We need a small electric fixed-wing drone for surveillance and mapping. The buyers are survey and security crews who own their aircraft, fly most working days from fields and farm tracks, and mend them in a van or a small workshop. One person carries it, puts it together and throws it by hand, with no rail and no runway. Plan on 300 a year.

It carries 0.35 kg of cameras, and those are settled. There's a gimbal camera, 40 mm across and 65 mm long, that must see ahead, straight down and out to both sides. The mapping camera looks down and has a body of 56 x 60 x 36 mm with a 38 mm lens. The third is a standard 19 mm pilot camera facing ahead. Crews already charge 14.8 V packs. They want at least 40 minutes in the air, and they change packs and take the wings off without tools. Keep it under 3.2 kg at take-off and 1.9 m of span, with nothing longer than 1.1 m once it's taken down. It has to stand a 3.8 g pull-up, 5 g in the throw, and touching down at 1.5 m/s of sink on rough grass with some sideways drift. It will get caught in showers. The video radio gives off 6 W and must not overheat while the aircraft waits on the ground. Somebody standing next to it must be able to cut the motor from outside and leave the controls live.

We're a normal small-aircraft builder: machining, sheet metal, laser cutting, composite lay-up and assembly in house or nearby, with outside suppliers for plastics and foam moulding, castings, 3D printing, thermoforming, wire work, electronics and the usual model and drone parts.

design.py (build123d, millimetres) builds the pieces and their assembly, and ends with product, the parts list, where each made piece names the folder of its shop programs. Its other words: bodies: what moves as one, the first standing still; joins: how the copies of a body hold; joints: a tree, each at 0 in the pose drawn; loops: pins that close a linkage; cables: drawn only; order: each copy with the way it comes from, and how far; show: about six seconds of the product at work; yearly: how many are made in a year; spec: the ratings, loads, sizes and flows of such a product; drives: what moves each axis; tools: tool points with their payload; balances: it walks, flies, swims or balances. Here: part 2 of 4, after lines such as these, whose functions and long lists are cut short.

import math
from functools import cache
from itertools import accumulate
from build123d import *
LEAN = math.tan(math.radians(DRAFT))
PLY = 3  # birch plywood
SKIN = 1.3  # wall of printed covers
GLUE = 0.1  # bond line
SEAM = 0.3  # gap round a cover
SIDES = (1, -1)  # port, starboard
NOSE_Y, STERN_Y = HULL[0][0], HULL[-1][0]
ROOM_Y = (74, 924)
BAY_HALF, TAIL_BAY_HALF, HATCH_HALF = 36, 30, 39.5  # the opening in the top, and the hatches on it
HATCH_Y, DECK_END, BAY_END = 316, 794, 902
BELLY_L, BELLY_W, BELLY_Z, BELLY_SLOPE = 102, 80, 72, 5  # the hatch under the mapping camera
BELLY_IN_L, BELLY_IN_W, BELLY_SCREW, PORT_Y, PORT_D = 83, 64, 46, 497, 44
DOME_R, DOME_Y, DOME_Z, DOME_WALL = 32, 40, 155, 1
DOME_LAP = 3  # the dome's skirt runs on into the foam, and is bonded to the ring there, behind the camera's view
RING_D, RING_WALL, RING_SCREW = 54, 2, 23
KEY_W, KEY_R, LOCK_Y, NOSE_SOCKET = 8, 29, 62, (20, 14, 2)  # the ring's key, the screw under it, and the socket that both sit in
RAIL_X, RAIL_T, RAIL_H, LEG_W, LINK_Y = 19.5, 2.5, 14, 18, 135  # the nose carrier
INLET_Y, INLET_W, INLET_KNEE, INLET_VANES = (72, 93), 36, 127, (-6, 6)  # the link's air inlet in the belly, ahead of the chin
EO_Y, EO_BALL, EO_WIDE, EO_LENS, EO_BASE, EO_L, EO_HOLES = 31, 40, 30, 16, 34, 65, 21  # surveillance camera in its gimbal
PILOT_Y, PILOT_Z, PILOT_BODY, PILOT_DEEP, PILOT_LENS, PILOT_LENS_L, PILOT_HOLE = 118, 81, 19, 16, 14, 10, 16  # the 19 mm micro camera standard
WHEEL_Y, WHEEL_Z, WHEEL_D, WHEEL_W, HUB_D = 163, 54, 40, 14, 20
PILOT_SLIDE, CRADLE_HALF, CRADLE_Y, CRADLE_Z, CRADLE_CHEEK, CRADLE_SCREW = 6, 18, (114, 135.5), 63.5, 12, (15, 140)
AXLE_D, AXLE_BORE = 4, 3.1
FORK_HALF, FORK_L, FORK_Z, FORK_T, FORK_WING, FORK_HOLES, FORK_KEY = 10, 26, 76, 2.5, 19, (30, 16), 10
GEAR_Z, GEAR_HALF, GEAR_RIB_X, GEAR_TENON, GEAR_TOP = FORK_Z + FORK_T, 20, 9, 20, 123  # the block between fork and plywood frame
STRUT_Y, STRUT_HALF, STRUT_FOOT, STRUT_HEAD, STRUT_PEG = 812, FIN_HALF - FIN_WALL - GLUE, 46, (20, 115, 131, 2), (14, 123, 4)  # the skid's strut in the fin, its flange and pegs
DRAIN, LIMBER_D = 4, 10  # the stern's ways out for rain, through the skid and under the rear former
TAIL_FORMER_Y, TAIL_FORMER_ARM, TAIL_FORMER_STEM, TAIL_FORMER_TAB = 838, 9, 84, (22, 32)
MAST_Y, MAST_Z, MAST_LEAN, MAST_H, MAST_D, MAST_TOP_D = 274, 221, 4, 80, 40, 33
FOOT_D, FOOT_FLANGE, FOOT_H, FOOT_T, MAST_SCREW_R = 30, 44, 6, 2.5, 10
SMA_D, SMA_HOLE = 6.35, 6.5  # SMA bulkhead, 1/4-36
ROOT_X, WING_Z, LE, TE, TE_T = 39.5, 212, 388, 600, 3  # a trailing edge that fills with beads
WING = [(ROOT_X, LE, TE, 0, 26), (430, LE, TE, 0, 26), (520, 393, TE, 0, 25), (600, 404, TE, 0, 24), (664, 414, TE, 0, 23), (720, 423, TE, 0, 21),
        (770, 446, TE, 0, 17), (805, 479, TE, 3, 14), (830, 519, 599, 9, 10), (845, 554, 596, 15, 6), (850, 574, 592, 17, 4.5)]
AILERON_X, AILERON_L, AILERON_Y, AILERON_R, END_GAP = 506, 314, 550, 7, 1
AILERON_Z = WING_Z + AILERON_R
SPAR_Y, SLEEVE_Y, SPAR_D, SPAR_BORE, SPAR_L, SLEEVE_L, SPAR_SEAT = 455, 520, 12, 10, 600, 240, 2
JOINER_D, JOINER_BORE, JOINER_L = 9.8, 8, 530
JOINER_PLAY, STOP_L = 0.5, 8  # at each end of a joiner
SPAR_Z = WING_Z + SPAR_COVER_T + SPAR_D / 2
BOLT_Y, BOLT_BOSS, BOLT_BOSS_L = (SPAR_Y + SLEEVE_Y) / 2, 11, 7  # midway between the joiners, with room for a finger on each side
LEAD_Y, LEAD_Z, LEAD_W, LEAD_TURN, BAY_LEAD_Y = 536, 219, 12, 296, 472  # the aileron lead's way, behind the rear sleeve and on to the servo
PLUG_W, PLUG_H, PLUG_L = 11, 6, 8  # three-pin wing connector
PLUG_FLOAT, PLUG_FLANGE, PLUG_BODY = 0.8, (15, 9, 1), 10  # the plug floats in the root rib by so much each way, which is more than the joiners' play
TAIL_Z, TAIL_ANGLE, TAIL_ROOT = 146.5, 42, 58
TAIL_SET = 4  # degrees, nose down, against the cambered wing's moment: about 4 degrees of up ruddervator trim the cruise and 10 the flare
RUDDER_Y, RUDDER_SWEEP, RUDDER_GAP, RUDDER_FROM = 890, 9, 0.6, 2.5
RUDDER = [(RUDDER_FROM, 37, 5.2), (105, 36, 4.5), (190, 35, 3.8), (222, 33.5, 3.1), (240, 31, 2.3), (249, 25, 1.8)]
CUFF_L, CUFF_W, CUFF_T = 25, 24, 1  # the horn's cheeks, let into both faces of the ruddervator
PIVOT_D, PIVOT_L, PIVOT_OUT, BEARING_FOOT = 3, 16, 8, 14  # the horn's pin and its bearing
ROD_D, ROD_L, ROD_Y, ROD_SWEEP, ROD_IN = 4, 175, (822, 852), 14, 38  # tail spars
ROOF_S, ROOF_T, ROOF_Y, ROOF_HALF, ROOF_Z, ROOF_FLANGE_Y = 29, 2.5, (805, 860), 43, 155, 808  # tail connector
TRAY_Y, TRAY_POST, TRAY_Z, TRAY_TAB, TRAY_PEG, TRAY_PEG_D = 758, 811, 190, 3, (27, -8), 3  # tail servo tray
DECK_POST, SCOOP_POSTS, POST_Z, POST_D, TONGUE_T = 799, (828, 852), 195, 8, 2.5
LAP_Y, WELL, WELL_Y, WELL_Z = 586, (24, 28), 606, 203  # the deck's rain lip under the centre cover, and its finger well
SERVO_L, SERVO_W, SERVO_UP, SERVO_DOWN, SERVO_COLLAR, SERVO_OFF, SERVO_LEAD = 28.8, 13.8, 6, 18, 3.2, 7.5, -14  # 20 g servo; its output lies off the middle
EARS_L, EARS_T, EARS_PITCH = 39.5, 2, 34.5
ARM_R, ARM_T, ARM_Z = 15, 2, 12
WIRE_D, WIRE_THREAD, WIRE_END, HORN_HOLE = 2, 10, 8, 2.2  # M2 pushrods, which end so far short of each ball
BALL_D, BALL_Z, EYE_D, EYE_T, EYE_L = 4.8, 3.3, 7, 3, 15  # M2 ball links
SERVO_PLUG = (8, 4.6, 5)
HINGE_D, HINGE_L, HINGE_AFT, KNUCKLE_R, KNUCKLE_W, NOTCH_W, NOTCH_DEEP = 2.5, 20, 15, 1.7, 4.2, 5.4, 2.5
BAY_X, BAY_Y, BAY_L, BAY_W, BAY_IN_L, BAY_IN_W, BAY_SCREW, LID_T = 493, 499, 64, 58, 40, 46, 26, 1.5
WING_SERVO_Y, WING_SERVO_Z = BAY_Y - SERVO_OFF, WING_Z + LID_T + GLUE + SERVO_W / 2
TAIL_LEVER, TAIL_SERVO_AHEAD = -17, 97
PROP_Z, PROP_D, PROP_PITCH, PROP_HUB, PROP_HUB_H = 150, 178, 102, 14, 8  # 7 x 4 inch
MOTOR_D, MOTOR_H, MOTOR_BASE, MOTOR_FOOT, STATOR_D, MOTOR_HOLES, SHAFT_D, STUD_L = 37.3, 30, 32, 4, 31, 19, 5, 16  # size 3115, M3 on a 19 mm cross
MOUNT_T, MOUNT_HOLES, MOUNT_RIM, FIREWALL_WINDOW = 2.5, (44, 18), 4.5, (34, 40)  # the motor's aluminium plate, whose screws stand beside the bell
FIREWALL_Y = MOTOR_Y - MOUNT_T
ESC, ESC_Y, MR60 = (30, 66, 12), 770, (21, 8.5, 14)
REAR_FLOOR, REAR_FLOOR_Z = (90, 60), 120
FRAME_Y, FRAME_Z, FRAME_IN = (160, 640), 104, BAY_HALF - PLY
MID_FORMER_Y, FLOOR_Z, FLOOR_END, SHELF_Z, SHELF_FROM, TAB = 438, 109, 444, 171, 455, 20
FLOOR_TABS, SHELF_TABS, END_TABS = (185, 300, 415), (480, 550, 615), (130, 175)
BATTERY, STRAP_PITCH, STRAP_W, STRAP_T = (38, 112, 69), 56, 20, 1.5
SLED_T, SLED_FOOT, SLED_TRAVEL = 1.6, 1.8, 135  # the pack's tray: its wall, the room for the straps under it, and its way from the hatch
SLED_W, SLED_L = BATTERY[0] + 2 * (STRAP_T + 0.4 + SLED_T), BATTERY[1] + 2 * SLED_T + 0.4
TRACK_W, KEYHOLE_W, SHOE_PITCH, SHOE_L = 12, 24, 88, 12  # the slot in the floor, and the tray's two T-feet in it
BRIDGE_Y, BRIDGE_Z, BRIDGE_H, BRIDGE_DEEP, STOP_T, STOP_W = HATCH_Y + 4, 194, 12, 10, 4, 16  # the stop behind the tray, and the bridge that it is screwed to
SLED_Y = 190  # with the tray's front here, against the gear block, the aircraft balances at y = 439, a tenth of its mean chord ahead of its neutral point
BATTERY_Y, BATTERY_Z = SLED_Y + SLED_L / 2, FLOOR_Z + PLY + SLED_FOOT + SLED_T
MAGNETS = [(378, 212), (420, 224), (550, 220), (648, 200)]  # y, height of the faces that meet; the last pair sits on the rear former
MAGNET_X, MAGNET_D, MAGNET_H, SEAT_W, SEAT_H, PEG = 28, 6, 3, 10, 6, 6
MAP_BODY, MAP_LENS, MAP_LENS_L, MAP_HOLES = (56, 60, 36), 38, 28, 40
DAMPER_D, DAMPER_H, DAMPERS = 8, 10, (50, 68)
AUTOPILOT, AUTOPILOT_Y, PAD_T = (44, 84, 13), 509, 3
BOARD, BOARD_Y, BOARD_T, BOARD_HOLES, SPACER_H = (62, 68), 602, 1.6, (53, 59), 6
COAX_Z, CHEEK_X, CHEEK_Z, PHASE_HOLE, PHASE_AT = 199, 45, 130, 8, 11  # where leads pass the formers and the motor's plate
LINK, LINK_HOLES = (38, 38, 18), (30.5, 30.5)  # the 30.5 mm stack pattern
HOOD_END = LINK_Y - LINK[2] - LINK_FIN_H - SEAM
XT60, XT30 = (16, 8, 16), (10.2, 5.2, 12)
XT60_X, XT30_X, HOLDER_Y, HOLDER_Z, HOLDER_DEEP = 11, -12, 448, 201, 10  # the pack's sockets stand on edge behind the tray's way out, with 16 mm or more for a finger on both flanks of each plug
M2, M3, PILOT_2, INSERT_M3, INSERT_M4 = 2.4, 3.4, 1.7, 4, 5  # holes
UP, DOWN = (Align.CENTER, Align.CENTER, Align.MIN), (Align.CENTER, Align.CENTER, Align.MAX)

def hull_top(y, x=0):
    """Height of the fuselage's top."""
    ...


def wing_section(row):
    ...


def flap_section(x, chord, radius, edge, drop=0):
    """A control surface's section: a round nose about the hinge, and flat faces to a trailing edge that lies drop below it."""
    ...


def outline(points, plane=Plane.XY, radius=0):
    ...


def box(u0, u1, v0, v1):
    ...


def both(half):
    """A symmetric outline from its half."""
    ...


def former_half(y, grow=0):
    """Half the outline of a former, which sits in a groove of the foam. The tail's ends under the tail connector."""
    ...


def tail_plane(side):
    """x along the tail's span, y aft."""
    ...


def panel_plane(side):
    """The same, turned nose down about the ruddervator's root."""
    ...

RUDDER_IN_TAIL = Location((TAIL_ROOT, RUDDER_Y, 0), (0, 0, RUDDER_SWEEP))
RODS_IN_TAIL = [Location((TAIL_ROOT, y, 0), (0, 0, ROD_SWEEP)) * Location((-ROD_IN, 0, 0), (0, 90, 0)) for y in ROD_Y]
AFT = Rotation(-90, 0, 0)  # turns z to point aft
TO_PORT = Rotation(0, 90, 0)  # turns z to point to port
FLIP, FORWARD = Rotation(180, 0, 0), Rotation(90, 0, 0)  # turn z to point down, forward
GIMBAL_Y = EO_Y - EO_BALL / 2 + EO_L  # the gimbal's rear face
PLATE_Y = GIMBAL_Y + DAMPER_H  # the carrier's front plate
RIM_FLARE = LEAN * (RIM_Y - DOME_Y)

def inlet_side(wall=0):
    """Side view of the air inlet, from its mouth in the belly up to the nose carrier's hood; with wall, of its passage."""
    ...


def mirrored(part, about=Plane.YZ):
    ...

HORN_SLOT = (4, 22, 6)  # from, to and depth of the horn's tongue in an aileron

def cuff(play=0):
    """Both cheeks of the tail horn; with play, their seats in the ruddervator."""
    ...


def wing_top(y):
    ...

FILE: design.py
def lens(chord, thick):
    with BuildSketch() as section:
        with BuildLine():
            ThreePointArc((-chord / 2, 0), (0, 0.3 * thick), (chord / 2, 0))
            ThreePointArc((chord / 2, 0), (0, -0.7 * thick), (-chord / 2, 0))
        make_face()
    return section.sketch


def make_propeller():
    """z points aft, and the cambered side faces forward. Turned clockwise as seen from behind, it drives the air aft."""
    rows = [(3.5, 10, 4.5, 30), (14, 13, 4.2, 32), (28, 18, 3.2, None), (45, 20, 2.4, None), (62, 17, 1.8, None), (78, 13, 1.4, None), (PROP_D / 2, 10, 1.1, None)]  # radius, chord, thickness, angle at the root
    with BuildPart() as blade:
        for r, chord, thick, angle in rows:
            twist = angle or math.degrees(math.atan(PROP_PITCH / (2 * math.pi * r)))
            with BuildSketch(Plane.XZ.offset(r)):
                with Locations(Location((0, PROP_HUB_H / 2 + 0.5), twist)):
                    add(lens(chord, thick))
        loft()
    with BuildPart() as propeller:
        Cylinder(PROP_HUB / 2, PROP_HUB_H, align=UP)
        with PolarLocations(0, 2):
            add(blade.part)
        Cylinder(SHAFT_D / 2 + 0.05, PROP_HUB_H, align=UP, mode=Mode.SUBTRACT)
    return propeller.part


# ---------------------------------------------------------------- plywood frame
def slots(places, length, width, turn=0):
    """Slots for tabs, with room for glue."""
    with BuildSketch() as sketch:
        with Locations(*places):
            Rectangle(length + 2 * GLUE, width + 2 * GLUE, rotation=turn)
    return sketch.sketch


def make_side_frame():
    front, back = FRAME_Y
    under_hatch = lambda y: math.floor(hull_top(y, BAY_HALF) - SKIN - 0.8)
    top = [(back, under_hatch(back)), (LAP_Y - 1, under_hatch(LAP_Y)), *((y, math.floor(wing_top(y) - SKIN - 0.9)) for y in (LAP_Y - 1, 560, 530, 500, 470, 440, 415, 402)),
           (LE + 6, WING_Z + 3), (LE - 2, WING_Z + 3), (HATCH_Y + 8, under_hatch(HATCH_Y + 8)), (HATCH_Y + 8, 205), (front, 205)]
    with BuildPart() as frame:
        with BuildSketch():
            add(outline([(front, FRAME_Z), (back - 60, FRAME_Z), (back, FRAME_Z + 6), *top]))
            with Locations(*[(y, z) for y in FRAME_Y for z in END_TABS]):
                Rectangle(2 * PLY, TAB)
            for window in ((326, 402, 118, 200), (410, 432, 118, 166), (410, 436, 193, 211), (446, 630, 116, 165), (464, 576, 180, 208), (584, 630, 180, 200)):
                add(outline(box(*window), radius=5), mode=Mode.SUBTRACT)
            add(outline([(170, 118), (318, 118), (318, 184), (300, 197), (170, 197)], radius=5), mode=Mode.SUBTRACT)
            add(slots([(BRIDGE_Y - BRIDGE_DEEP / 2, BRIDGE_Z)], BRIDGE_DEEP, PLY), mode=Mode.SUBTRACT)
            add(slots([(HOLDER_Y + HOLDER_DEEP / 2, HOLDER_Z)], HOLDER_DEEP, PLY), mode=Mode.SUBTRACT)
            add(slots([(y, FLOOR_Z + PLY / 2) for y in FLOOR_TABS] + [(y, SHELF_Z + PLY / 2) for y in SHELF_TABS], TAB, PLY), mode=Mode.SUBTRACT)
            add(slots([(y, z - SEAT_H + PLY / 2) for y, z in MAGNETS[:-1]], PEG, PLY), mode=Mode.SUBTRACT)
            add(slots([(LEAD_Y, LEAD_Z)], PLUG_W, PLUG_H), mode=Mode.SUBTRACT)
            with Locations((SPAR_Y, SPAR_Z), (SLEEVE_Y, SPAR_Z)):
                Circle(JOINER_D / 2 + 0.15, mode=Mode.SUBTRACT)
            with Locations((BOLT_Y, SPAR_Z)):
                Circle(2.25, mode=Mode.SUBTRACT)
        extrude(amount=PLY)
    return frame.part


def tabbed(first, last, tabs):
    """A panel that lies between the side frames."""
    with BuildSketch() as panel:
        add(outline(box(-FRAME_IN, FRAME_IN, first, last)))
        with Locations(*[(0, y) for y in tabs]):
            Rectangle(2 * BAY_HALF, TAB)
    return panel.sketch


def make_battery_floor():
    """The tray's feet drop through the wide end of its slot, and slide forward under the edges of the narrow one."""
    reach = (SHOE_PITCH + SHOE_L) / 2 + 2
    first, drop = BATTERY_Y - reach, BATTERY_Y + SLED_TRAVEL
    with BuildPart() as floor:
        with BuildSketch():
            add(tabbed(FRAME_Y[0], FLOOR_END, FLOOR_TABS))
            track = [(TRACK_W / 2, first), (TRACK_W / 2, drop - reach - 14), (KEYHOLE_W / 2, drop - reach), (KEYHOLE_W / 2, drop + reach)]
            add(outline(both(track), radius=1.5), mode=Mode.SUBTRACT)
            with Locations(*[(side * 22, sum(FLOOR_TABS[1:]) / 2) for side in SIDES]):  # lightened only behind the pack
                SlotOverall(86, 8, rotation=90, mode=Mode.SUBTRACT)
            add(slots([(side * GEAR_RIB_X, SLED_Y - GEAR_TENON / 2) for side in SIDES], GEAR_TENON, PLY, 90), mode=Mode.SUBTRACT)
        extrude(amount=PLY)
    return floor.part


def grid(spacing, y=0):
    return [(u * spacing[0] / 2, y + v * spacing[1] / 2) for u in SIDES for v in SIDES]


def make_shelf():
    with BuildPart() as shelf:
        with BuildSketch():
            add(tabbed(SHELF_FROM, FRAME_Y[1], SHELF_TABS))
            with Locations(*grid(DAMPERS, PORT_Y), *grid(BOARD_HOLES, BOARD_Y)):
                Circle(M3 / 2, mode=Mode.SUBTRACT)
            with Locations((0, BOARD_Y)):
                RectangleRounded(42, 60, 6, mode=Mode.SUBTRACT)
            with Locations((0, AUTOPILOT_Y)):
                RectangleRounded(22, 54, 6, mode=Mode.SUBTRACT)
        extrude(amount=PLY)
    return shelf.part


def end_former(y):
    with BuildSketch() as former:
        add(outline(both(former_half(y))))
        add(slots([(side * (BAY_HALF - PLY / 2), z) for side in SIDES for z in END_TABS], TAB, PLY, 90), mode=Mode.SUBTRACT)
    return former.sketch


def make_front_former():
    with BuildPart() as former:
        with BuildSketch():
            add(end_former(FRAME_Y[0] - PLY))
            with Locations((0, COAX_Z)):
                RectangleRounded(52, 20, 6, mode=Mode.SUBTRACT)
            with Locations((0, DOME_Z)):
                RectangleRounded(52, 54, 6, mode=Mode.SUBTRACT)
                with GridLocations(2 * CHEEK_X + 1, 0, 2, 1):
                    SlotOverall(84, 11, rotation=90, mode=Mode.SUBTRACT)
        extrude(amount=PLY)
    return former.part


def make_middle_former():
    with BuildPart() as former:
        with BuildSketch():
            add(outline(both(former_half(MID_FORMER_Y))))
            add(outline(box(-BAY_HALF - GLUE, BAY_HALF + GLUE, FRAME_Z, WING_Z + 9)), mode=Mode.SUBTRACT)
            with Locations(*[(side * (CHEEK_X + 3), 148) for side in SIDES]):
                SlotOverall(100, 13, rotation=90, mode=Mode.SUBTRACT)
            with Locations((0, FRAME_Z - 15)):
                SlotOverall(76, 16, mode=Mode.SUBTRACT)
        extrude(amount=PLY)
    return former.part


def make_rear_former():
    with BuildPart() as former:
        with BuildSketch():
            add(end_former(FRAME_Y[1]))
            add(outline(both([(28, 108), (28, 186), (19, 195)]), radius=4), mode=Mode.SUBTRACT)
            with Locations(*[(side * (CHEEK_X - 1), CHEEK_Z) for side in SIDES]):
                SlotOverall(28, 9, rotation=90, mode=Mode.SUBTRACT)
            add(slots([(side * MAGNET_X, MAGNETS[-1][1] - SEAT_H + PLY / 2) for side in SIDES], PEG, PLY), mode=Mode.SUBTRACT)
            with Locations(former_half(FRAME_Y[1])[0]):
                Circle(LIMBER_D / 2, mode=Mode.SUBTRACT)  # lets water run on to the mapping camera's window
        extrude(amount=PLY)
    return former.part


def make_tail_former():
    """Takes the skid's strut, and spreads its load round the belly and into the tail connector. The motor's leads and air pass between its arms."""
    _, *rim, (half, top), _ = former_half(TAIL_FORMER_Y)
    low, sill, (peg_x, peg_z, peg_d) = former_half(TAIL_FORMER_Y)[0][1], STRUT_HEAD[2], STRUT_PEG
    inner = half - TAIL_FORMER_ARM
    with BuildPart() as former:
        with BuildSketch():
            stem = [(STRUT_HALF - 2, TAIL_FORMER_STEM), (STRUT_HALF, TAIL_FORMER_STEM + 4), (STRUT_HALF, low + LEAN * STRUT_HALF)]
            add(outline(both([*stem, *rim, (half, top), (inner, top), (inner, sill + 8), (inner - 8, sill)])))
            with Locations(*[(side * peg_x, peg_z) for side in SIDES]):
                Circle(peg_d / 2 + GLUE, mode=Mode.SUBTRACT)
            near, far = TAIL_FORMER_TAB
            add(slots([(side * (near + far) / 2, REAR_FLOOR_Z + PLY / 2) for side in SIDES], far - near, PLY), mode=Mode.SUBTRACT)
        extrude(amount=PLY)
    return former.part


def make_rear_floor():
    """Carries the speed controller. Its two legs brace the tail former."""
    near, far = TAIL_FORMER_TAB
    with BuildPart() as floor:
        with BuildSketch():
            RectangleRounded(*REAR_FLOOR, 2)
            with GridLocations(52, 0, 2, 1):
                SlotOverall(REAR_FLOOR[1] - 12, 18, rotation=90, mode=Mode.SUBTRACT)
            root, end = REAR_FLOOR[1] / 2, TAIL_FORMER_Y - ESC_Y
            leg = [(near - 5, root), (far + 5, root), (far + 1.5, end), (far, end), (far, end + PLY), (near, end + PLY), (near, end), (near - 1.5, end)]
            add(outline(leg))
            mirror(about=Plane.YZ)
        extrude(amount=PLY)
    return floor.part


def make_camera_plate():
    with BuildPart() as plate:
        with BuildSketch():
            RectangleRounded(DAMPERS[0] + 10, DAMPERS[1] + 10, 5)
            with Locations(*grid(DAMPERS), *grid((MAP_HOLES, MAP_HOLES))):
                Circle(M3 / 2, mode=Mode.SUBTRACT)
            SlotOverall(58, 24, rotation=90, mode=Mode.SUBTRACT)
        extrude(amount=PLY)
    return plate.part


def make_motor_plate():
    """Carries the motor, spreads its heat into the air that leaves the stern, and comes out with it."""
    with BuildPart() as plate:
        with BuildSketch():
            RectangleRounded(*(pitch + 2 * MOUNT_RIM for pitch in MOUNT_HOLES), MOUNT_RIM)
            Circle(4.5, mode=Mode.SUBTRACT)
            with Locations(*MOTOR_SCREWS, *grid(MOUNT_HOLES)):
                Circle(M3 / 2, mode=Mode.SUBTRACT)
            with GridLocations(2 * PHASE_AT, 2 * (PHASE_AT + 2), 2, 2):
                SlotOverall(PHASE_HOLE + 4, PHASE_HOLE, rotation=90, mode=Mode.SUBTRACT)  # for the motor's leads, and air to its windings
        extrude(amount=MOUNT_T)
    return plate.part


def make_power_board():
    with BuildPart() as board:
        with BuildSketch():
            RectangleRounded(*BOARD, 3)
            with Locations(*grid(BOARD_HOLES)):
                Circle(1.6, mode=Mode.SUBTRACT)
        extrude(amount=BOARD_T)
    return board.part


def make_autopilot_pad():
    with BuildPart() as pad:
        with BuildSketch():
            RectangleRounded(AUTOPILOT[0] - 8, AUTOPILOT[1] - 14, 4)
        extrude(amount=PAD_T)
    return pad.part


# ---------------------------------------------------------------- printed fittings
def make_magnet_seat():
    reach = FRAME_IN - MAGNET_X
    with BuildPart() as seat:
        with BuildSketch():
            Circle(SEAT_W / 2 - 0.5)
            Rectangle(reach, SEAT_W - 1, align=(Align.MIN, Align.CENTER))
        extrude(amount=-SEAT_H)
        with Locations((reach + PLY / 2, 0, -SEAT_H)):
            Box(PLY, PEG, PLY, align=UP)
        chamfer(seat.faces().sort_by(Axis.X)[-1].edges(), 0.4)
        Cylinder(MAGNET_D / 2 + GLUE, MAGNET_H, align=DOWN, mode=Mode.SUBTRACT)
    return seat.part


def make_firewall():
    with BuildPart() as wall:
        with BuildSketch():
            add(outline(both([(x, z - PROP_Z) for x, z in former_half(FIREWALL_Y - PLY)])))
            RectangleRounded(*FIREWALL_WINDOW, 6, mode=Mode.SUBTRACT)  # for the cooling air and the motor's plug
        extrude(amount=PLY)
        with Locations(*grid(MOUNT_HOLES)):
            Cylinder(POST_D / 2, 6, align=UP)
            Cylinder(INSERT_M3 / 2, 6, align=UP, mode=Mode.SUBTRACT)
    return wall.part


def make_battery_tray():
    """The pack is strapped to it on the bench. It stands on three runners, with a T-foot under each end."""
    deck, play, way_w = SLED_FOOT + SLED_T, 0.4, (SLED_W - BATTERY[0]) / 2 - SLED_T
    with BuildPart() as tray:
        with BuildSketch(Plane.XY.offset(SLED_FOOT)):
            RectangleRounded(SLED_W, SLED_L, 2)
        extrude(amount=SLED_T + 10)
        with Locations((0, 0, deck)):
            Box(SLED_W - 2 * SLED_T, SLED_L - 2 * SLED_T, 20, align=UP, mode=Mode.SUBTRACT)
        with Locations(*grid((BATTERY[0] + way_w, STRAP_PITCH))):
            Box(way_w, STRAP_W + 2, deck, align=UP, mode=Mode.SUBTRACT)  # the straps' ways
        with BuildSketch():
            with GridLocations(0, SHOE_PITCH / 2, 1, 3):
                Rectangle(SLED_W, 4)
        extrude(amount=SLED_FOOT)
        with Locations(*[(0, end * (SHOE_PITCH / 2 + 1), SLED_FOOT) for end in SIDES]):
            Box(TRACK_W - 2 * play, SHOE_L - 2, SLED_FOOT + PLY + play, align=DOWN)
            with Locations((0, 0, -SLED_FOOT - PLY - play)):
                Box(KEYHOLE_W - 3, SHOE_L - 2, 2, align=DOWN)
        chamfer(tray.faces().group_by(Axis.Z)[0].edges().filter_by(Axis.X).group_by(Axis.Y)[0], 0.8)
        with BuildSketch(Plane.XZ.offset(-SLED_L / 2)):  # the spine, on which the stop bears, with two eyes for the pull cord
            add(outline(both([(BATTERY[0] / 2 - 4, deck), (STOP_W / 2, deck + BATTERY[2] - 14), (STOP_W / 2, deck + BATTERY[2])])))
            with Locations(*[(side * 3.5, deck + 30) for side in SIDES]):
                Circle(1.5, mode=Mode.SUBTRACT)
        extrude(amount=SLED_T)
        rib = [(SLED_L / 2, SLED_FOOT), (SLED_L / 2 + 5, SLED_FOOT), (SLED_L / 2 + 5, deck + 14), (SLED_L / 2, deck + BATTERY[2] - 14)]
        for side in SIDES:
            extrude(outline(rib, Plane.YZ.offset(side * (STOP_W / 2 - SLED_T / 2))), SLED_T / 2, both=True)
    return tray.part


def make_battery_bridge():
    with BuildPart() as bridge:
        with BuildSketch():
            Rectangle(2 * BAY_HALF, BRIDGE_DEEP, align=DOWN[1:])
        extrude(amount=PLY / 2, both=True)
        chamfer(bridge.edges().filter_by(Axis.Y), 0.4)
        with Locations(FORWARD):
            Box(STOP_W + 8, BRIDGE_H, 2, align=UP)
            Cylinder(BOLT_BOSS / 2, BRIDGE_DEEP, align=UP)
            Cylinder(INSERT_M4 / 2, BRIDGE_DEEP, align=UP, mode=Mode.SUBTRACT)
            with GridLocations(STOP_W + 4, 0, 2, 1):
                Box(3, BRIDGE_H, 1.5, align=DOWN)  # these keep the stop from turning
    return bridge.part


def make_battery_stop():
    """Screwed to the bridge just inside the hatch, it holds the tray against the gear block."""
    nose, under = SLED_Y + SLED_L - BRIDGE_Y, -BRIDGE_H / 2 - SEAM
    with BuildPart() as stop:
        with BuildSketch(Plane.XZ):
            with Locations((0, -3)):
                RectangleRounded(STOP_W, BRIDGE_H + 6, 2)
            Circle(2.25, mode=Mode.SUBTRACT)
        extrude(amount=-STOP_T)
        extrude(outline(box(nose, STOP_T, under - 7, under), Plane.YZ), 3, both=True)
        with Locations((0, nose + 1, under)):
            Box(STOP_W, 2, 12, align=DOWN)
    return stop.part


def make_socket_holder():
    """A bar between the side frames. The pack's two sockets are glued in its collars, against a lip."""
    collars = ((XT60_X, XT60), (XT30_X, XT30))
    with BuildPart() as holder:
        Box(2 * BAY_HALF, HOLDER_DEEP, PLY, align=(Align.CENTER, Align.MIN, Align.CENTER))
        chamfer(holder.edges().filter_by(Axis.Y), 0.4)
        for x, (high, wide, deep) in collars:
            with Locations(Pos(x, 0, 0) * AFT):
                Box(wide + 3.2, high + 3.2, deep + SKIN, align=UP)
                Box(wide + 2 * GLUE, high + 2 * GLUE, deep, align=UP, mode=Mode.SUBTRACT)
                Box(wide - 1.4, high - 1.4, deep + SKIN, align=UP, mode=Mode.SUBTRACT)
        chamfer([edge for wire in holder.faces().sort_by(Axis.Y)[0].inner_wires() for edge in wire.edges()], 0.4)
    return holder.part


def make_air_inlet():
    """Leads the air that stands ahead of the chin up into the nose carrier's hood, where the link's fan takes it."""
    passage = inlet_side(SKIN)
    with BuildPart() as inlet:
        extrude(outline(inlet_side(), Plane.YZ), INLET_W / 2, both=True)
        extrude(outline(passage, Plane.YZ), INLET_W / 2 - SKIN, both=True, mode=Mode.SUBTRACT)
        with BuildPart():  # vanes, which keep grass and fingers out
            with Locations(*[(x, sum(INLET_Y) / 2, passage[0][1] + 3) for x in INLET_VANES]):
                Box(SKIN, 40, 12, align=DOWN)
            extrude(outline(inlet_side(), Plane.YZ), INLET_W / 2, both=True, mode=Mode.INTERSECT)
    return inlet.part


def make_pilot_cradle():
    """Closes the chin from below. The camera lies on its ribs, between the two M2 side screws of its standard."""
    (front, back), (x, y), bed = CRADLE_Y, CRADLE_SCREW, PILOT_Z - PILOT_BODY / 2
    middle, inner = PILOT_Y + PILOT_DEEP / 2, PILOT_BODY / 2 + GLUE
    with BuildPart() as half:
        extrude(outline(box(0, CRADLE_HALF, front, back), Plane.XY.offset(CRADLE_Z)), SKIN)
        with Locations(*[(CRADLE_CHEEK / 2, middle + end * 5, CRADLE_Z) for end in SIDES]):
            Box(CRADLE_CHEEK, 1.6, bed - CRADLE_Z, align=UP)
        cheek = [(middle - 6, CRADLE_Z), (back, CRADLE_Z), (back, FORK_Z), (middle + 3, PILOT_Z + 3.5), (middle - 4, PILOT_Z + 3.5), (middle - 6, bed)]
        extrude(outline(cheek, Plane.YZ.offset(inner)), CRADLE_CHEEK - inner, dir=(1, 0, 0))
        web = [(back - 2, CRADLE_Z), (back, CRADLE_Z), (y + 4, FORK_Z - 4), (y + 4, FORK_Z), (back - 2, FORK_Z)]
        extrude(outline(web, Plane.YZ.offset(FORK_HALF + 0.4)), CRADLE_CHEEK - FORK_HALF - 0.4, dir=(1, 0, 0))
        extrude(outline(box(CRADLE_CHEEK, CRADLE_HALF, y - 4, y + 4), Plane.XY.offset(FORK_Z - 2)), 2)
        with Locations((x, y, FORK_Z), Pos(CRADLE_CHEEK, middle, PILOT_Z) * TO_PORT):
            Hole(M2 / 2, 3)
    with BuildPart() as cradle:
        add(half.part)
        mirror(about=Plane.YZ)
    return cradle.part


RING_SCREWS = [(0, end * RING_SCREW) for end in SIDES]


def make_nose_ring():
    deep, bore, spigot = ROOM_Y[0] - NOSE_Y, RING_D / 2 - SKIN, DOME_R - DOME_WALL + RIM_FLARE - 0.15
    back = DOME_LAP + SKIN
    with BuildPart() as ring:
        points = [(bore, deep), (RING_D / 2 - 0.4, deep), (RING_D / 2, deep - 0.4), (RING_D / 2, back), (DOME_R + RIM_FLARE, back), (DOME_R + RIM_FLARE, DOME_LAP), (spigot, DOME_LAP), (spigot - 0.4, 0),
                  (spigot - 1.7, 0), (spigot - 1.7, DOME_LAP), (bore, DOME_LAP)]
        revolve(outline(points, Plane.XZ), Axis.Z)
        with BuildSketch(Plane.XY.offset(deep)):
            with PolarLocations(RING_SCREW + 3, 2, 90):
                SlotOverall(12, 6)
            Circle(bore + 0.5, mode=Mode.INTERSECT)
            with Locations(*RING_SCREWS):
                Circle(PILOT_2 / 2, mode=Mode.SUBTRACT)
        extrude(amount=-7)
        lock = LOCK_Y - NOSE_Y
        key = [(KEY_W / 2, lock - NOSE_SOCKET[1] / 2), (KEY_W / 2, deep - 4), (KEY_W / 2 - 1.5, deep - 1)]
        extrude(outline(both(key), Plane.XZ.offset(-KEY_R)), KEY_R - bore - 0.4)
        with Locations(Pos(0, KEY_R, lock) * AFT):
            Cylinder(POST_D / 2 - 0.2, 5.5, align=DOWN)
            Hole(INSERT_M3 / 2, 5.5)
    return ring.part


def make_nose_socket():
    """Glued under the nose's bore. Its slot clocks the ring, and one screw from below holds the whole nose."""
    width, length, floor = NOSE_SOCKET
    with BuildPart() as shoe:
        Box(width, length, floor + 5, align=UP)
        with Locations(Pos(0, 0, floor + KEY_R) * AFT):
            Cylinder(RING_D / 2 + SEAM, length, mode=Mode.SUBTRACT)
        slot = [(KEY_W / 2 + 1.2, -length / 2), (KEY_W / 2 + 0.2, 3 - length / 2), (KEY_W / 2 + 0.2, length / 2)]
        extrude(outline(both(slot), Plane.XY.offset(floor)), 5, mode=Mode.SUBTRACT)
        Cylinder(M3 / 2, floor, align=UP, mode=Mode.SUBTRACT)
    return shoe.part


def make_nose_carrier():
    """Takes the gimbal's dampers on its front plate and the data link on its rear plate, and slides out of the nose with them.
    Its hood stands over the air inlet and round the link's fan, so that the fan draws only fresh air."""
    plate, end, bore = PLATE_Y - ROOM_Y[0], LINK_Y + RING_WALL - ROOM_Y[0], RING_D / 2 - SKIN - 0.2
    hood = HOOD_END - ROOM_Y[0]
    with BuildPart() as carrier:
        with BuildSketch():  # two legs, which stand on the ring
            Circle(RING_D / 2)
            Circle(bore - 1.2, mode=Mode.SUBTRACT)
            Rectangle(LEG_W, RING_D, mode=Mode.INTERSECT)
            with Locations(*RING_SCREWS):
                Circle(3.5)
        extrude(amount=plate)
        with BuildSketch():  # their lips, which enter it on both sides of its bosses
            Circle(bore)
            Circle(bore - 1.2, mode=Mode.SUBTRACT)
            Rectangle(LEG_W, RING_D, mode=Mode.INTERSECT)
            Rectangle(6.6, RING_D, mode=Mode.SUBTRACT)
        extrude(amount=-2)
        with BuildSketch(Plane.XY.offset(plate)):
            Rectangle(LEG_W, RING_D)
            Rectangle(2 * (RAIL_X + RAIL_T), RAIL_H)
            RectangleRounded(*LINK[:2], 3)
            Circle(RING_D / 2, mode=Mode.INTERSECT)
            with Locations(*grid((EO_HOLES, EO_HOLES))):
                Circle(M3 / 2, mode=Mode.SUBTRACT)
        extrude(amount=RING_WALL)
        with BuildSketch(Plane.XY.offset(plate)):  # the hood, open below
            RectangleRounded(*LINK[:2], 3)
            Rectangle(2 * RAIL_X, RAIL_H)
            with Locations((0, 5)):
                RectangleRounded(LINK[0] - 2 * SKIN, LINK[1] - 2 * SKIN + 10, 1.7, mode=Mode.SUBTRACT)
        extrude(amount=hood - plate)
        with Locations(*[(x, y, plate + RING_WALL) for x, y in RING_SCREWS]):
            CounterBoreHole(M2 / 2, 2.4, plate)
        with Locations(*[(side * (RAIL_X + RAIL_T / 2), 0, plate) for side in SIDES]):
            Box(RAIL_T, RAIL_H, end - plate, align=UP)
        with BuildSketch(Plane.XY.offset(end)):
            RectangleRounded(*LINK[:2], 3)
            Rectangle(2 * (RAIL_X + RAIL_T), RAIL_H)
            for turn in (0, 90):
                RectangleRounded(30, 22, 3, rotation=turn, mode=Mode.SUBTRACT)  # for the link's plugs
            with Locations(*grid(LINK_HOLES)):
                Circle(M3 / 2, mode=Mode.SUBTRACT)
        extrude(amount=-RING_WALL)
    return carrier.part


def make_axle_sleeve():
    return tube(AXLE_D, AXLE_BORE, 2 * (FORK_HALF - FORK_T))

def make_wheel_fork():
    """Keyed and screwed under the gear block; it comes off from below."""
    top = FORK_Z - WHEEL_Z
    with BuildPart() as fork:
        with BuildSketch(Plane.YZ):
            Circle(5)
            add(outline([(-4.5, -2), (4.5, -2), (FORK_L / 2, top), (-FORK_L / 2, top)]))
            Circle(M3 / 2, mode=Mode.SUBTRACT)
        extrude(amount=FORK_HALF, both=True)
        extrude(outline(both([(FORK_HALF, 8), (FORK_WING, top)]), Plane.XZ), 1, both=True)  # gussets
        Box(2 * (FORK_HALF - FORK_T), FORK_L, 2 * top, mode=Mode.SUBTRACT)
        with BuildSketch(Plane.XY.offset(top)):
            Rectangle(2 * FORK_WING, FORK_L)
            with Locations(*grid(FORK_HOLES)):
                Circle(M3 / 2, mode=Mode.SUBTRACT)
        extrude(amount=FORK_T)
        with Locations((0, 3, top + FORK_T)):
            Box(FORK_KEY, FORK_KEY, 2, align=UP)
        chamfer(fork.faces().sort_by(Axis.Z)[-1].edges(), 0.5)
    return fork.part


def make_gear_block():
    """Carries the fork's load into the plywood frame: the front former stands on its ledge and is glued to its wall, and its two ribs are tenoned through the floor.
    Above the floor the tenons are the battery tray's front stop."""
    front, back, deck = WHEEL_Y - FORK_L / 2, WHEEL_Y + FORK_L / 2, GEAR_Z + FORK_T
    ledge, former, wall, under = former_half(FRAME_Y[0] - PLY)[0][1] - GLUE, FRAME_Y[0] - PLY, FRAME_Y[0] + GLUE, FLOOR_Z - GLUE
    tenon, (x, y) = SLED_Y - GEAR_TENON, CRADLE_SCREW
    with BuildPart() as half:
        extrude(outline(box(0, GEAR_HALF, front, back), Plane.XY.offset(GEAR_Z)), FORK_T)
        step = [(former, deck), (wall, deck), (wall + 2, ledge - 4), (wall + 2, under), (wall, under), (wall, ledge), (former, ledge)]
        extrude(outline(step, Plane.YZ), GEAR_HALF, dir=(1, 0, 0))
        with BuildSketch(Plane.YZ.offset(GEAR_RIB_X)):
            add(outline([(front, deck), (back, deck), (SLED_Y, under - 6), (SLED_Y, GEAR_TOP - 1), (SLED_Y - 1, GEAR_TOP), (SLED_Y - 7, GEAR_TOP), (tenon, FLOOR_Z + PLY), (tenon, under),
                         (wall, under), (wall, ledge), (former, ledge)]))
            with Locations((tenon + 3, under - 13)):
                Circle(6, mode=Mode.SUBTRACT)
        extrude(amount=PLY / 2, both=True)
        extrude(outline(box(x - 2.6, x + 2.6, y, front), Plane.XY.offset(GEAR_Z)), FORK_T)  # arm for the pilot cradle
        with Locations((x, y, FORK_Z)):
            Cylinder(2.8, 5.5, align=UP)
            Cylinder(PILOT_2 / 2, 5.5, align=UP, mode=Mode.SUBTRACT)
        with Locations(*[(u, v, GEAR_Z) for u, v in grid(FORK_HOLES, WHEEL_Y) if u > 0]):
            Cylinder(POST_D / 2, 6.5, align=UP)
            Cylinder(INSERT_M3 / 2, 5.2, align=UP, mode=Mode.SUBTRACT)
    with BuildPart() as block:
        add(half.part)
        mirror(about=Plane.YZ)
        with Locations((0, WHEEL_Y + 3, GEAR_Z)):
            Box(FORK_KEY + 0.4, FORK_KEY + 0.4, FORK_T + 0.5, align=UP, mode=Mode.SUBTRACT)
    return block.part


def make_mast_foot():
    with BuildPart() as foot:
        bore, low = FOOT_D / 2 - 2, -FOOT_H - FOOT_T
        points = [(SMA_HOLE / 2, 0), (FOOT_D / 2, 0), (FOOT_D / 2, -FOOT_H), (FOOT_FLANGE / 2, -FOOT_H), (FOOT_FLANGE / 2, low), (bore, low), (bore, -FOOT_T), (SMA_HOLE / 2, -FOOT_T)]
        revolve(outline(points, Plane.XZ), Axis.Z)
        with PolarLocations(MAST_SCREW_R, 2, 90):
            Hole(M2 / 2, FOOT_T)
    return foot.part


def make_port_root_rib():
    with BuildPart() as rib:
        extrude(wing_section((BAY_HALF, *WING[0][1:])), ROOT_X - BAY_HALF, dir=(1, 0, 0))
        with Locations(Pos(BAY_HALF, BOLT_Y, SPAR_Z) * TO_PORT):
            Cylinder(BOLT_BOSS / 2, ROOT_X - BAY_HALF + BOLT_BOSS_L, align=UP)
            Cylinder(INSERT_M4 / 2, 8.5, align=UP, mode=Mode.SUBTRACT)
        with Locations(*[Pos(ROOT_X, y, SPAR_Z) * TO_PORT for y in (SPAR_Y, SLEEVE_Y)]):
            CounterBoreHole(SPAR_BORE / 2 + GLUE, SPAR_D / 2 + GLUE, SPAR_SEAT)
        with Locations((ROOT_X, LEAD_Y, LEAD_Z)):
            Box(10, PLUG_W + 2 * PLUG_FLOAT, PLUG_H + 2 * PLUG_FLOAT, mode=Mode.SUBTRACT)
        with Locations((BAY_HALF, LEAD_Y, LEAD_Z)):
            Box(2 * (PLUG_FLANGE[2] + GLUE), *(size + 2 * PLUG_FLOAT for size in PLUG_FLANGE[:2]), mode=Mode.SUBTRACT)
        with BuildSketch(Plane.YZ.offset(BAY_HALF)):  # lightening holes
            with Locations((SPAR_Y - 27, SPAR_Z + 1.5)):
                SlotOverall(32, 14)
            with Locations(*[(BOLT_Y + end * 16, SPAR_Z + 2) for end in SIDES]):
                Circle(6.5)
            with Locations((LEAD_Y + 23, LEAD_Z - 1.5)):
                SlotOverall(22, 5)
        extrude(amount=ROOT_X - BAY_HALF, mode=Mode.SUBTRACT)
    return rib.part


def make_starboard_root_rib():
    return mirrored(make_port_root_rib())


def make_joiner_stop():
    """A plug of soft foam: it keeps the joiner in the middle, and gives 4 mm where the lengths add up badly, so that the root rib always seats."""
    with BuildPart() as stop:
        Cylinder(SPAR_BORE / 2 - GLUE, STOP_L, align=UP)
    return stop.part


def hatch_frame(length, width, clear_length, clear_width, screw):
    """Glued into the foam behind a cover, with a boss for an insert at each end."""
    with BuildPart() as frame:
        with BuildSketch(Plane.XY.offset(LID_T)):
            RectangleRounded(length, width, 3)
            RectangleRounded(clear_length, clear_width, 2, mode=Mode.SUBTRACT)
        extrude(amount=3)
        with Locations(*[(side * screw, 0, LID_T) for side in SIDES]):
            Cylinder(POST_D / 2, 6.9, align=UP)
            Cylinder(INSERT_M3 / 2, 5.5, align=UP, mode=Mode.SUBTRACT)
    return frame.part


def make_servo_frame():
    return hatch_frame(BAY_L, BAY_W, BAY_IN_L + 1, BAY_IN_W, BAY_SCREW)


def make_belly_frame():
    return hatch_frame(BELLY_L, BELLY_W, BELLY_IN_L, BELLY_IN_W, BELLY_SCREW)


def make_belly_hatch():
    with BuildPart() as hatch:
        with BuildSketch():
            RectangleRounded(BELLY_L, BELLY_W, 3)
            Circle(PORT_D / 2, mode=Mode.SUBTRACT)  # the mapping camera's window, where the nose's cooling air leaves
            with GridLocations(2 * BELLY_SCREW, 0, 2, 1):
                Circle(M3 / 2, mode=Mode.SUBTRACT)
        extrude(amount=LID_T)
    return hatch.part


def make_servo_cover():
    ears, height = AILERON_X - ARM_Z - BAY_X, WING_SERVO_Z - WING_Z
    with BuildPart() as cover:
        with BuildSketch():
            RectangleRounded(BAY_L, BAY_W, 3)
            with GridLocations(2 * BAY_SCREW, 0, 2, 1):
                Circle(M3 / 2, mode=Mode.SUBTRACT)
            with Locations((AILERON_X - BAY_X, 0)):
                SlotOverall(36, 5, rotation=90, mode=Mode.SUBTRACT)  # for the arm
        extrude(amount=LID_T)
        with Locations(*[(ears - 4, side * EARS_PITCH / 2, LID_T) for side in SIDES]):
            Box(8, EARS_PITCH - SERVO_L - 0.4, height + 2, align=UP)
        with Locations(*[Pos(ears, side * EARS_PITCH / 2, height) * TO_PORT for side in SIDES]):
            Hole(PILOT_2 / 2, 8)
    return cover.part


def make_aileron_horn():
    first, last, deep = HORN_SLOT
    with BuildPart() as horn:
        with BuildSketch(Plane.YZ):
            add(outline([(first, deep - AILERON_R), (first, -AILERON_R), (1, -AILERON_R - 1), (-2.7, 1 - ARM_R), (1.5, -ARM_R - 2.4), (last, -AILERON_R - 1), (last, deep - AILERON_R)]))
            with Locations((0, -ARM_R)):
                Circle(3)
                Circle(HORN_HOLE / 2, mode=Mode.SUBTRACT)
        extrude(amount=ARM_T / 2, both=True)
        with Locations((0, (first + last) / 2 + 1, -AILERON_R)):
            Box(12, last - first + 2, 1.2, align=DOWN)
    return horn.part


PIVOT_AT = Pos(TAIL_LEVER - PIVOT_OUT, 0, 0) * TO_PORT
BEARING_Y = RUDDER_Y - (TAIL_ROOT - ROOF_S) * math.tan(math.radians(RUDDER_SWEEP))
BEARING_SEAT = RUDDER_IN_TAIL.inverse() * Pos(ROOF_S + GLUE, BEARING_Y, 0) * TO_PORT


def make_port_tail_horn():
    _, chord, radius = RUDDER[0]
    with BuildPart() as horn:
        extrude(flap_section(0.5, chord, radius, TE_T), RUDDER_FROM - 0.5, dir=(1, 0, 0))  # the ruddervator's root cap
        with BuildPart():
            extrude(flap_section(1, chord, radius, TE_T), CUFF_L + RUDDER_FROM, dir=(1, 0, 0))
            add(cuff(), mode=Mode.INTERSECT)
        with Locations(Pos(TAIL_LEVER, 0, 0) * TO_PORT):
            Cylinder(3.5, 1 - TAIL_LEVER, align=UP)
        with BuildSketch(Plane.YZ.offset(TAIL_LEVER).rotated((-TAIL_SET, 0, 0))):  # the lever stands square to its pushrod
            Circle(4.5)
            add(outline([(-4.4, 0), (4.4, 0), (2.9, ARM_R), (-2.9, ARM_R)]))
            with Locations((0, ARM_R)):
                Circle(3)
                Circle(HORN_HOLE / 2, mode=Mode.SUBTRACT)
        extrude(amount=ARM_T / 2, both=True)
        with Locations(PIVOT_AT):
            Cylinder(PIVOT_D / 2 + GLUE / 2, PIVOT_L, align=UP, mode=Mode.SUBTRACT)
    return horn.part


def make_starboard_tail_horn():
    return mirrored(make_port_tail_horn(), Plane.XY)


def make_tail_bearing():
    """Carries the horn's pin beside the lever. It is glued to the connector while it sits on the pin, and so lines up with the hinges."""
    with BuildPart() as bearing:
        with Locations(Pos(TAIL_LEVER - ARM_T / 2 - 0.6, 0, 0) * TO_PORT):
            Cylinder(POST_D / 2, 15, align=DOWN)
            CounterSinkHole(PIVOT_D / 2 + 0.1, PIVOT_D / 2 + 0.5, 15, 90)
        with Locations(BEARING_SEAT):
            Box(BEARING_FOOT, BEARING_FOOT, 1.5, align=UP)
        split(bisect_by=Plane(BEARING_SEAT))
    return bearing.part


class Linkage:
    """A servo's arm, a pushrod with a ball link at each end, and a horn, in a parallelogram. axis points outboard, arm along arm and horn, lead to the end of the servo with its lead."""

    def __init__(self, name, hinge, servo, axis, arm, lead):
        self.name, self.hinge, self.servo, self.axis = name, hinge, servo, axis
        holes = [hinge + arm * ARM_R, servo + arm * ARM_R]
        self.horn_pin, self.arm_pin = (hole - axis * (ARM_T / 2 + BALL_Z) for hole in holes)
        self.length, self.along = (servo - hinge).length, (servo - hinge).normalized()
        self.case = Plane(servo - axis * ARM_Z, lead, axis).location
        self.output = Plane(servo - axis * ARM_Z, arm, axis).location
        self.rod = Plane(self.horn_pin + self.along * WIRE_END, arm, self.along).location
        flat = axis - self.along * axis.dot(self.along)
        self.eyes = [Plane(pin, self.along * end, flat).location for pin, end in zip((self.horn_pin, self.arm_pin), SIDES)]
        self.balls = [Plane(pin, arm, -axis).location for pin in (self.horn_pin, self.arm_pin)]
        self.ball_screws = [Plane(hole + axis * ARM_T / 2, arm, axis).location for hole in holes]
        self.screws = [self.case * Pos(end * EARS_PITCH / 2 - SERVO_OFF, 0, EARS_T) for end in SIDES]


def place(frame, *point):
    return (frame * Pos(*point)).position


def way(frame, *direction):
    return place(frame, *direction) - frame.position


SIDE_NAME = {1: "port", -1: "starboard"}
RUDDER_AT = {side: panel_plane(side) * RUDDER_IN_TAIL for side in SIDES}
LEVER_AT = {side: at * Rotation(-side * TAIL_SET, 0, 0) for side, at in RUDDER_AT.items()}
AILERON_AT = {side: Pos(side * AILERON_X, AILERON_Y, AILERON_Z) for side in SIDES}
BAY_AT = {side: Pos(side * BAY_X, BAY_Y, WING_Z) * Rot(0, 0, 90 - 90 * side) for side in SIDES}
LINKS = [Linkage(f"{SIDE_NAME[side]} aileron", AILERON_AT[side].position, Vector(side * AILERON_X, WING_SERVO_Y, WING_SERVO_Z), Vector(side, 0, 0), Vector(0, 0, -1), Vector(0, -1, 0)) for side in SIDES]
LINKS += [Linkage(f"{SIDE_NAME[side]} ruddervator", place(at, TAIL_LEVER, 0, 0), place(at, TAIL_LEVER - TAIL_SERVO_AHEAD * math.tan(math.radians(RUDDER_SWEEP)), -TAIL_SERVO_AHEAD, 0),
                  way(at, 1, 0, 0), way(at, 0, 0, side), way(at, 0, 1, 0)) for side, at in LEVER_AT.items()]


def roof_point(span, z=None):
    """Where a face square to the tail panel, so far along its span, lies at this height, or meets the centre plane."""
    c, s = math.cos(math.radians(TAIL_ANGLE)), math.sin(math.radians(TAIL_ANGLE))
    return ((span - (z - TAIL_Z) * s) / c, z) if z else (0, TAIL_Z + span / s)


def roof(first, last):
    with BuildPart() as half:
        points = [roof_point(ROOF_S), roof_point(ROOF_S, ROOF_Z), roof_point(ROOF_S - ROOF_T, ROOF_Z), roof_point(ROOF_S - ROOF_T)]
        extrude(outline(points, Plane.XZ.offset(-first)), last - first, dir=(0, 1, 0))
    return half.part


TRAY_PEG_AT = tail_plane(1) * Pos(TRAY_PEG[0], ROOF_Y[0], TRAY_PEG[1]) * AFT


def make_tail_connector():
    with BuildPart() as half:
        add(roof(*ROOF_Y))
        extrude(outline(box(roof_point(ROOF_S - ROOF_T, ROOF_Z)[0], ROOF_HALF, ROOF_FLANGE_Y, ROOF_Y[1]), Plane.XY.offset(ROOF_Z)), ROOF_T, dir=(0, 0, 1))
        with Locations(tail_plane(1) * Pos(ROOF_S, sum(SCOOP_POSTS) / 2 - 3, 15)):
            Box(12, 36, 12, mode=Mode.SUBTRACT)  # lets the scoop's air down to the motor
        seat = box(ROOF_Y[1] - 3, BEARING_Y + BEARING_FOOT / 2 + 1, -BEARING_FOOT / 2 - 1.5, BEARING_FOOT / 2 + 1.5)
        extrude(outline(seat, Plane(tail_plane(1) * Plane.YZ.offset(ROOF_S).location)), -ROOF_T)  # seat of the horn's bearing
        with Locations(TRAY_PEG_AT):
            Cylinder(TRAY_PEG_D / 2 + 2, 7, align=UP)
        with Locations(*[panel_plane(1) * rod * Pos(0, 0, 22) for rod in RODS_IN_TAIL]):
            Cylinder(ROD_D / 2 + 2, 24, align=DOWN)
            CounterSinkHole(ROD_D / 2 + GLUE, ROD_D / 2 + 0.8, 22, 90)
        with Locations(TRAY_PEG_AT):
            Cylinder(TRAY_PEG_D / 2 + 0.2, 5, align=UP, mode=Mode.SUBTRACT)
    with BuildPart() as connector:
        add(half.part)
        mirror(about=Plane.YZ)
        for y, z in ((TRAY_POST, TRAY_Z), *((y, POST_Z) for y in SCOOP_POSTS)):
            with Locations((0, y, z)):
                Cylinder(POST_D / 2, z - roof_point(ROOF_S)[1] + 6, align=DOWN)
                Hole(INSERT_M3 / 2, 5.5)
    return connector.part


def make_servo_tray():
    """Both tail servos. Two pegs and a screw hold it to the connector; it comes out under the rear deck."""
    with BuildPart() as half:
        add(roof(TRAY_Y, ROOF_Y[0]))
        with Locations(TRAY_PEG_AT):
            Cylinder(TRAY_PEG_D / 2 + 2, 5, align=DOWN)
            Cylinder(TRAY_PEG_D / 2, 4, align=UP)
        chamfer(half.faces().sort_by(Axis.Y)[-1].edges(), 0.5)
        with Locations(LINKS[2].case * Pos(-SERVO_OFF, 0, 0)):
            Box(EARS_L + 4, SERVO_W + 5, 8, align=DOWN)
            Box(EARS_L + 1, SERVO_W + 1, 12, align=UP, mode=Mode.SUBTRACT)
            Box(SERVO_L + 0.5, SERVO_W + 0.5, 30, mode=Mode.SUBTRACT)
            with GridLocations(EARS_PITCH, 0, 2, 1):
                Cylinder(PILOT_2 / 2, 7, align=DOWN, mode=Mode.SUBTRACT)
    with BuildPart() as tray:
        add(half.part)
        mirror(about=Plane.YZ)
        with BuildSketch(Plane.XY.offset(TRAY_Z)):
            with Locations((0, (DECK_POST + TRAY_POST) / 2)):
                SlotCenterToCenter(TRAY_POST - DECK_POST, POST_D + 3, rotation=90)
            with Locations((0, TRAY_POST)):
                Circle(M3 / 2, mode=Mode.SUBTRACT)
        extrude(amount=TRAY_TAB)
        with Locations((0, DECK_POST, POST_Z)):
            Cylinder(POST_D / 2, POST_Z - roof_point(ROOF_S)[1] + 6, align=DOWN)
            Hole(INSERT_M3 / 2, 5.5)
    return tray.part


def pushrod_length(link):
    return round(link.length - 2 * WIRE_END, 1)


def pushrod(link):
    """Threaded at both ends: half a turn of a ball link trims the surface by 0.8 degrees."""
    return tube(WIRE_D, 0, pushrod_length(link))


def make_aileron_pushrod():
    return pushrod(LINKS[0])


def make_tail_pushrod():
    return pushrod(LINKS[2])


# ---------------------------------------------------------------- bought units
def tube(outer, bore, length, start=0):
    with BuildPart() as part:
        with Locations((0, 0, start)):
            Cylinder(outer / 2, length, align=UP)
            if bore:
                Cylinder(bore / 2, length, align=UP, mode=Mode.SUBTRACT)
    return part.part


def case(size, radius=2, holes=(), on=1):
    """A unit's case standing on z = 0, with M3 holes in its top (on = 1) or bottom."""
    with BuildPart() as part:
        Box(*size, align=UP)
        fillet(part.edges().filter_by(Axis.Z), radius)
        if holes:
            with Locations(*[(x, y, size[2] * on) for x, y in holes]):
                Cylinder(1.5, 10, mode=Mode.SUBTRACT)
    return part.part


def screw(d, length, head, height, kind="button"):
    with BuildPart() as part:
        Cylinder(head / 2, height, align=UP)
        fillet(part.edges().sort_by(Axis.Z)[-1], height * (0.1 if kind == "cap" else 0.75 if kind == "button" else 0.5))
        Cylinder(d / 2, length, align=DOWN)
        chamfer(part.edges().sort_by(Axis.Z)[0], d * (0.3 if kind == "tapping" else 0.12))
        with BuildSketch(Plane.XY.offset(height)):
            if kind == "tapping":
                Rectangle(d, 0.5)
                Rectangle(0.5, d)
            else:
                RegularPolygon(0.75 if d < 3 else 1, 6, major_radius=False)
        extrude(amount=-0.6 * height, mode=Mode.SUBTRACT)
    return part.part


def nut(d, flats, height, collar=0):
    with BuildPart() as part:
        with BuildSketch():
            RegularPolygon(flats / 2, 6, major_radius=False)
        extrude(amount=height)
        if collar:
            Cylinder(flats / 2 - 0.3, height + collar, align=UP)
        Cylinder(d / 2, 3 * height + collar, mode=Mode.SUBTRACT)
    return part.part


def make_thumb_screw():
    with BuildPart() as part:
        with Locations((0, 0, 9.5)):
            Cylinder(8, 3.5, align=DOWN)
            with PolarLocations(8, 24):
                Box(0.6, 0.6, 8, rotation=(0, 0, 45), mode=Mode.SUBTRACT)
        Cylinder(4, 7, align=UP)
        Cylinder(2, 10, align=DOWN)
        chamfer(part.faces().sort_by(Axis.Z)[0].edges(), 0.4)
    return part.part


SERVO_PLUG_AT = Plane.YZ.shift_origin((0, 0, SERVO_LEAD)).offset(SERVO_L / 2 - SERVO_OFF).location


def make_servo_case():
    with BuildPart() as part:
        with Locations((-SERVO_OFF, 0, -SERVO_DOWN)):
            Box(SERVO_L, SERVO_W, SERVO_UP + SERVO_DOWN, align=UP)
        fillet(part.edges().filter_by(Axis.Z), 0.8)
        with BuildSketch():
            with Locations((-SERVO_OFF, 0)):
                RectangleRounded(EARS_L, SERVO_W - 1, 1)
                with GridLocations(EARS_PITCH, 0, 2, 1):
                    Circle(M2 / 2, mode=Mode.SUBTRACT)
        extrude(amount=EARS_T)
        with Locations((0, 0, SERVO_UP)):
            Cylinder(SERVO_W / 2 - 0.7, SERVO_COLLAR, align=UP)
            with Locations((-SERVO_OFF, 0)):
                Cylinder(3, SERVO_COLLAR, align=UP)
        with Locations((0, 0, SERVO_UP + SERVO_COLLAR)):
            Hole(2.55, 5)
        add(SERVO_PLUG_AT * mouth(*SERVO_PLUG[:2]), mode=Mode.SUBTRACT)
    return part.part


def make_servo_output():
    """The splined shaft with its arm and screw."""
    top = SERVO_UP + SERVO_COLLAR
    with BuildPart() as part:
        with Locations((0, 0, top - 4.9)):
            Cylinder(2.5, 6, align=UP)
        with Locations((0, 0, top + 0.2)):
            Cylinder(3.6, ARM_Z - top, align=UP)
        with BuildSketch(Plane.XY.offset(ARM_Z)):
            Circle(3.6)
            add(outline([(0, -3.2), (ARM_R, -2.3), (ARM_R, 2.3), (0, 3.2)]))
            with Locations((ARM_R, 0)):
                Circle(2.6)
            with Locations((ARM_R, 0), (ARM_R - 5, 0)):
                Circle(HORN_HOLE / 2, mode=Mode.SUBTRACT)
        extrude(amount=ARM_T / 2, both=True)
        with Locations((0, 0, ARM_Z + ARM_T / 2)):
            Cylinder(1.9, 1, align=UP)
    return part.part


def make_link_ball():
    with BuildPart() as ball:
        Sphere(BALL_D / 2)
        Cylinder(1.5, BALL_Z, align=DOWN)
        with Locations((0, 0, -BALL_Z)):
            Cylinder(2, 0.8, align=UP)
        split(bisect_by=Plane.XY.offset(1.9), keep=Keep.BOTTOM)
        Cylinder(WIRE_D / 2, 10, mode=Mode.SUBTRACT)
    return ball.part


def make_link_eye():
    with BuildPart() as eye:
        Cylinder(EYE_D / 2, EYE_T)
        with Locations(Pos(EYE_L, 0, 0) * TO_PORT):
            Cylinder(2, WIRE_THREAD, align=DOWN)
            Cylinder(EYE_T / 2 - 0.1, EYE_L, align=DOWN)
            Hole(WIRE_D / 2, WIRE_THREAD - 1)
        Sphere(BALL_D / 2 + 0.01, mode=Mode.SUBTRACT)
    return eye.part


def make_fixed_hinge():
    with BuildPart() as part:
        with BuildSketch(Plane.YZ):
            Circle(KNUCKLE_R)
            Rectangle(3.5, HINGE_D, align=(Align.MAX, Align.CENTER))
        extrude(amount=KNUCKLE_W / 2, both=True)
        Box(1.8, 2 * KNUCKLE_R + 0.6, 5, mode=Mode.SUBTRACT)
        Cylinder(0.5, KNUCKLE_W, rotation=(0, 90, 0))
        with Locations(Pos(0, -3, 0) * AFT):
            Cylinder(HINGE_D / 2 - 0.01, HINGE_L - 3, align=DOWN)
    return part.part


def make_moving_hinge():
    with BuildPart() as part:
        with BuildSketch(Plane.YZ):
            Circle(KNUCKLE_R)
            Rectangle(3, 1.8, align=(Align.MIN, Align.CENTER))
            Circle(0.55, mode=Mode.SUBTRACT)
        extrude(amount=0.8, both=True)
        with Locations(Pos(0, 2.2, 0) * AFT):
            Cylinder(HINGE_D / 2, HINGE_AFT - 2.2, align=UP)
    return part.part


MOTOR_SCREWS = [(MOTOR_HOLES / 2 * u, MOTOR_HOLES / 2 * v) for u, v in ((1, 0), (0, 1), (-1, 0), (0, -1))]


def make_motor_base():
    with BuildPart() as base:
        with BuildSketch():
            Circle(MOTOR_BASE / 2)
            with PolarLocations(MOTOR_BASE / 2, 4, 45):
                Circle(5.5, mode=Mode.SUBTRACT)
            with Locations(*MOTOR_SCREWS):
                Circle(1.5, mode=Mode.SUBTRACT)
        extrude(amount=MOTOR_FOOT)
        Cylinder(6.2, MOTOR_H - 3, align=UP)  # bearing tube
        Cylinder(3.2, MOTOR_H, align=UP, mode=Mode.SUBTRACT)
    return base.part


def make_motor_windings():
    with BuildPart() as stator:
        with Locations((0, 0, (MOTOR_FOOT + MOTOR_H - 2.6) / 2)):
            Cylinder(STATOR_D / 2, 15)
            Cylinder(STATOR_D / 2 - 1, MOTOR_H - MOTOR_FOOT - 3.4)
            Cylinder(6.2, MOTOR_H, mode=Mode.SUBTRACT)
            with PolarLocations(13, 12):
                Box(9, 1.2, MOTOR_H, mode=Mode.SUBTRACT)  # between the coils
    return stator.part


def make_motor_bell():
    with BuildPart() as bell:
        add(tube(MOTOR_D, STATOR_D + 0.5, MOTOR_H - MOTOR_FOOT - 1.5, MOTOR_FOOT + 0.5))
        with BuildSketch(Plane.XY.offset(MOTOR_H - 2.5)):
            Circle(MOTOR_D / 2)
            with PolarLocations(11.5, 6, 30):
                RectangleRounded(7.5, 6.5, 1.2, mode=Mode.SUBTRACT)  # air windows
        extrude(amount=1.5)
        with Locations((0, 0, MOTOR_H)):
            Cylinder(PROP_HUB / 2, 2.5, align=DOWN)
            Cylinder(3.1, MOTOR_H - 0.5, align=DOWN)
            Cylinder(SHAFT_D / 2, STUD_L, align=UP)
        chamfer(bell.edges().group_by(Axis.Z)[-1], 0.5)
    return bell.part


def camera(size, lens, reach, holes=(), hole_d=2):
    """The body stands on z = 0, and the lens looks down from it."""
    with BuildPart() as part:
        add(case(size))
        Cylinder(lens / 2, reach, align=DOWN)
        with Locations((0, 0, -reach)):
            Cone(0.42 * lens, 0.3 * lens, 1.5, align=UP, mode=Mode.SUBTRACT)
        with Locations(*holes):
            Cylinder(hole_d / 2, 9, mode=Mode.SUBTRACT)
    return part.part


# The gimbal: its base rolls the yoke about the aircraft's axis, and the yoke tilts the ball. The origin is the ball's middle, and z points aft.
YOKE_BACK, GIMBAL_BACK = EO_BALL / 2 + 4, GIMBAL_Y - EO_Y


def make_surveillance_camera():
    with BuildPart() as ball:
        Sphere(EO_BALL / 2)
        Box(EO_WIDE, EO_BALL + 2, EO_BALL + 2, mode=Mode.INTERSECT)
        with Locations((0, 0, -EO_BALL / 2)):
            Cylinder(EO_LENS / 2, 3, align=UP, mode=Mode.SUBTRACT)
        with Locations(*[Pos(side * EO_WIDE / 2, 0, 0) * TO_PORT for side in SIDES]):
            Cylinder(4.05, 8, mode=Mode.SUBTRACT)
    return ball.part


def make_gimbal_yoke():
    with BuildPart() as yoke:
        with BuildSketch(Plane.YZ):
            Circle(7)
            Rectangle(14, YOKE_BACK, align=UP[1:])
        extrude(amount=EO_BALL / 2 - 0.5, both=True)
        Box(EO_WIDE + 0.6, EO_BALL, EO_BALL + 2, mode=Mode.SUBTRACT)
        with Locations(*[Pos(side * EO_WIDE / 2, 0, 0) * TO_PORT for side in SIDES]):
            Cylinder(4, 7)
        with Locations((0, 0, YOKE_BACK)):
            Cylinder(EO_BASE / 2, 3, align=DOWN)
            Cylinder(8, 10, align=UP)
    return yoke.part


def make_gimbal_base():
    with BuildPart() as base:
        add(tube(EO_BASE, 0, GIMBAL_BACK - YOKE_BACK - 0.3, YOKE_BACK + 0.3))
        with BuildSketch(Plane.XY.offset(GIMBAL_BACK)):
            RectangleRounded(EO_HOLES + 9, EO_HOLES + 9, 4)
        extrude(amount=-5)
        with Locations((0, 0, YOKE_BACK)):
            Cylinder(8.05, 10.3, align=UP, mode=Mode.SUBTRACT)
        with Locations(*[(x, y, GIMBAL_BACK) for x, y in grid((EO_HOLES, EO_HOLES))]):
            Hole(1.5, 5)
    return base.part


def make_antenna():
    with BuildPart() as part:
        Cylinder(5, MAST_H - 8, align=UP)
        fillet(part.edges().sort_by(Axis.Z)[-1], 3)
        Cylinder(SMA_D / 2, 10, align=DOWN)
    return part.part


def keyed(width, height):
    """Outline of a plug's nose, with two corners off."""
    w, h, key = width / 2, height / 2, height / 4
    return outline([(-w, -h), (w - key, -h), (w, key - h), (w, h - key), (w - key, h), (-w, h)])


def plug(width, height, length, grip=0):
    with BuildPart() as part:
        Box(width, height, length, align=UP)
        extrude(keyed(width - 2.4 + grip, height - 2.4 + grip), 6, dir=(0, 0, -1))
        chamfer(part.faces().sort_by(Axis.Z)[0].edges(), 0.5)
    return part.part


def mouth(width, height):
    """The room for a plug's nose."""
    with BuildPart() as part:
        extrude(keyed(width - 2.4, height - 2.4), 6.2, dir=(0, 0, -1))
    return part.part


def socket(width, height, length):
    with BuildPart() as part:
        Box(width, height, length, align=DOWN)
        add(mouth(width, height), mode=Mode.SUBTRACT)
    return part.part
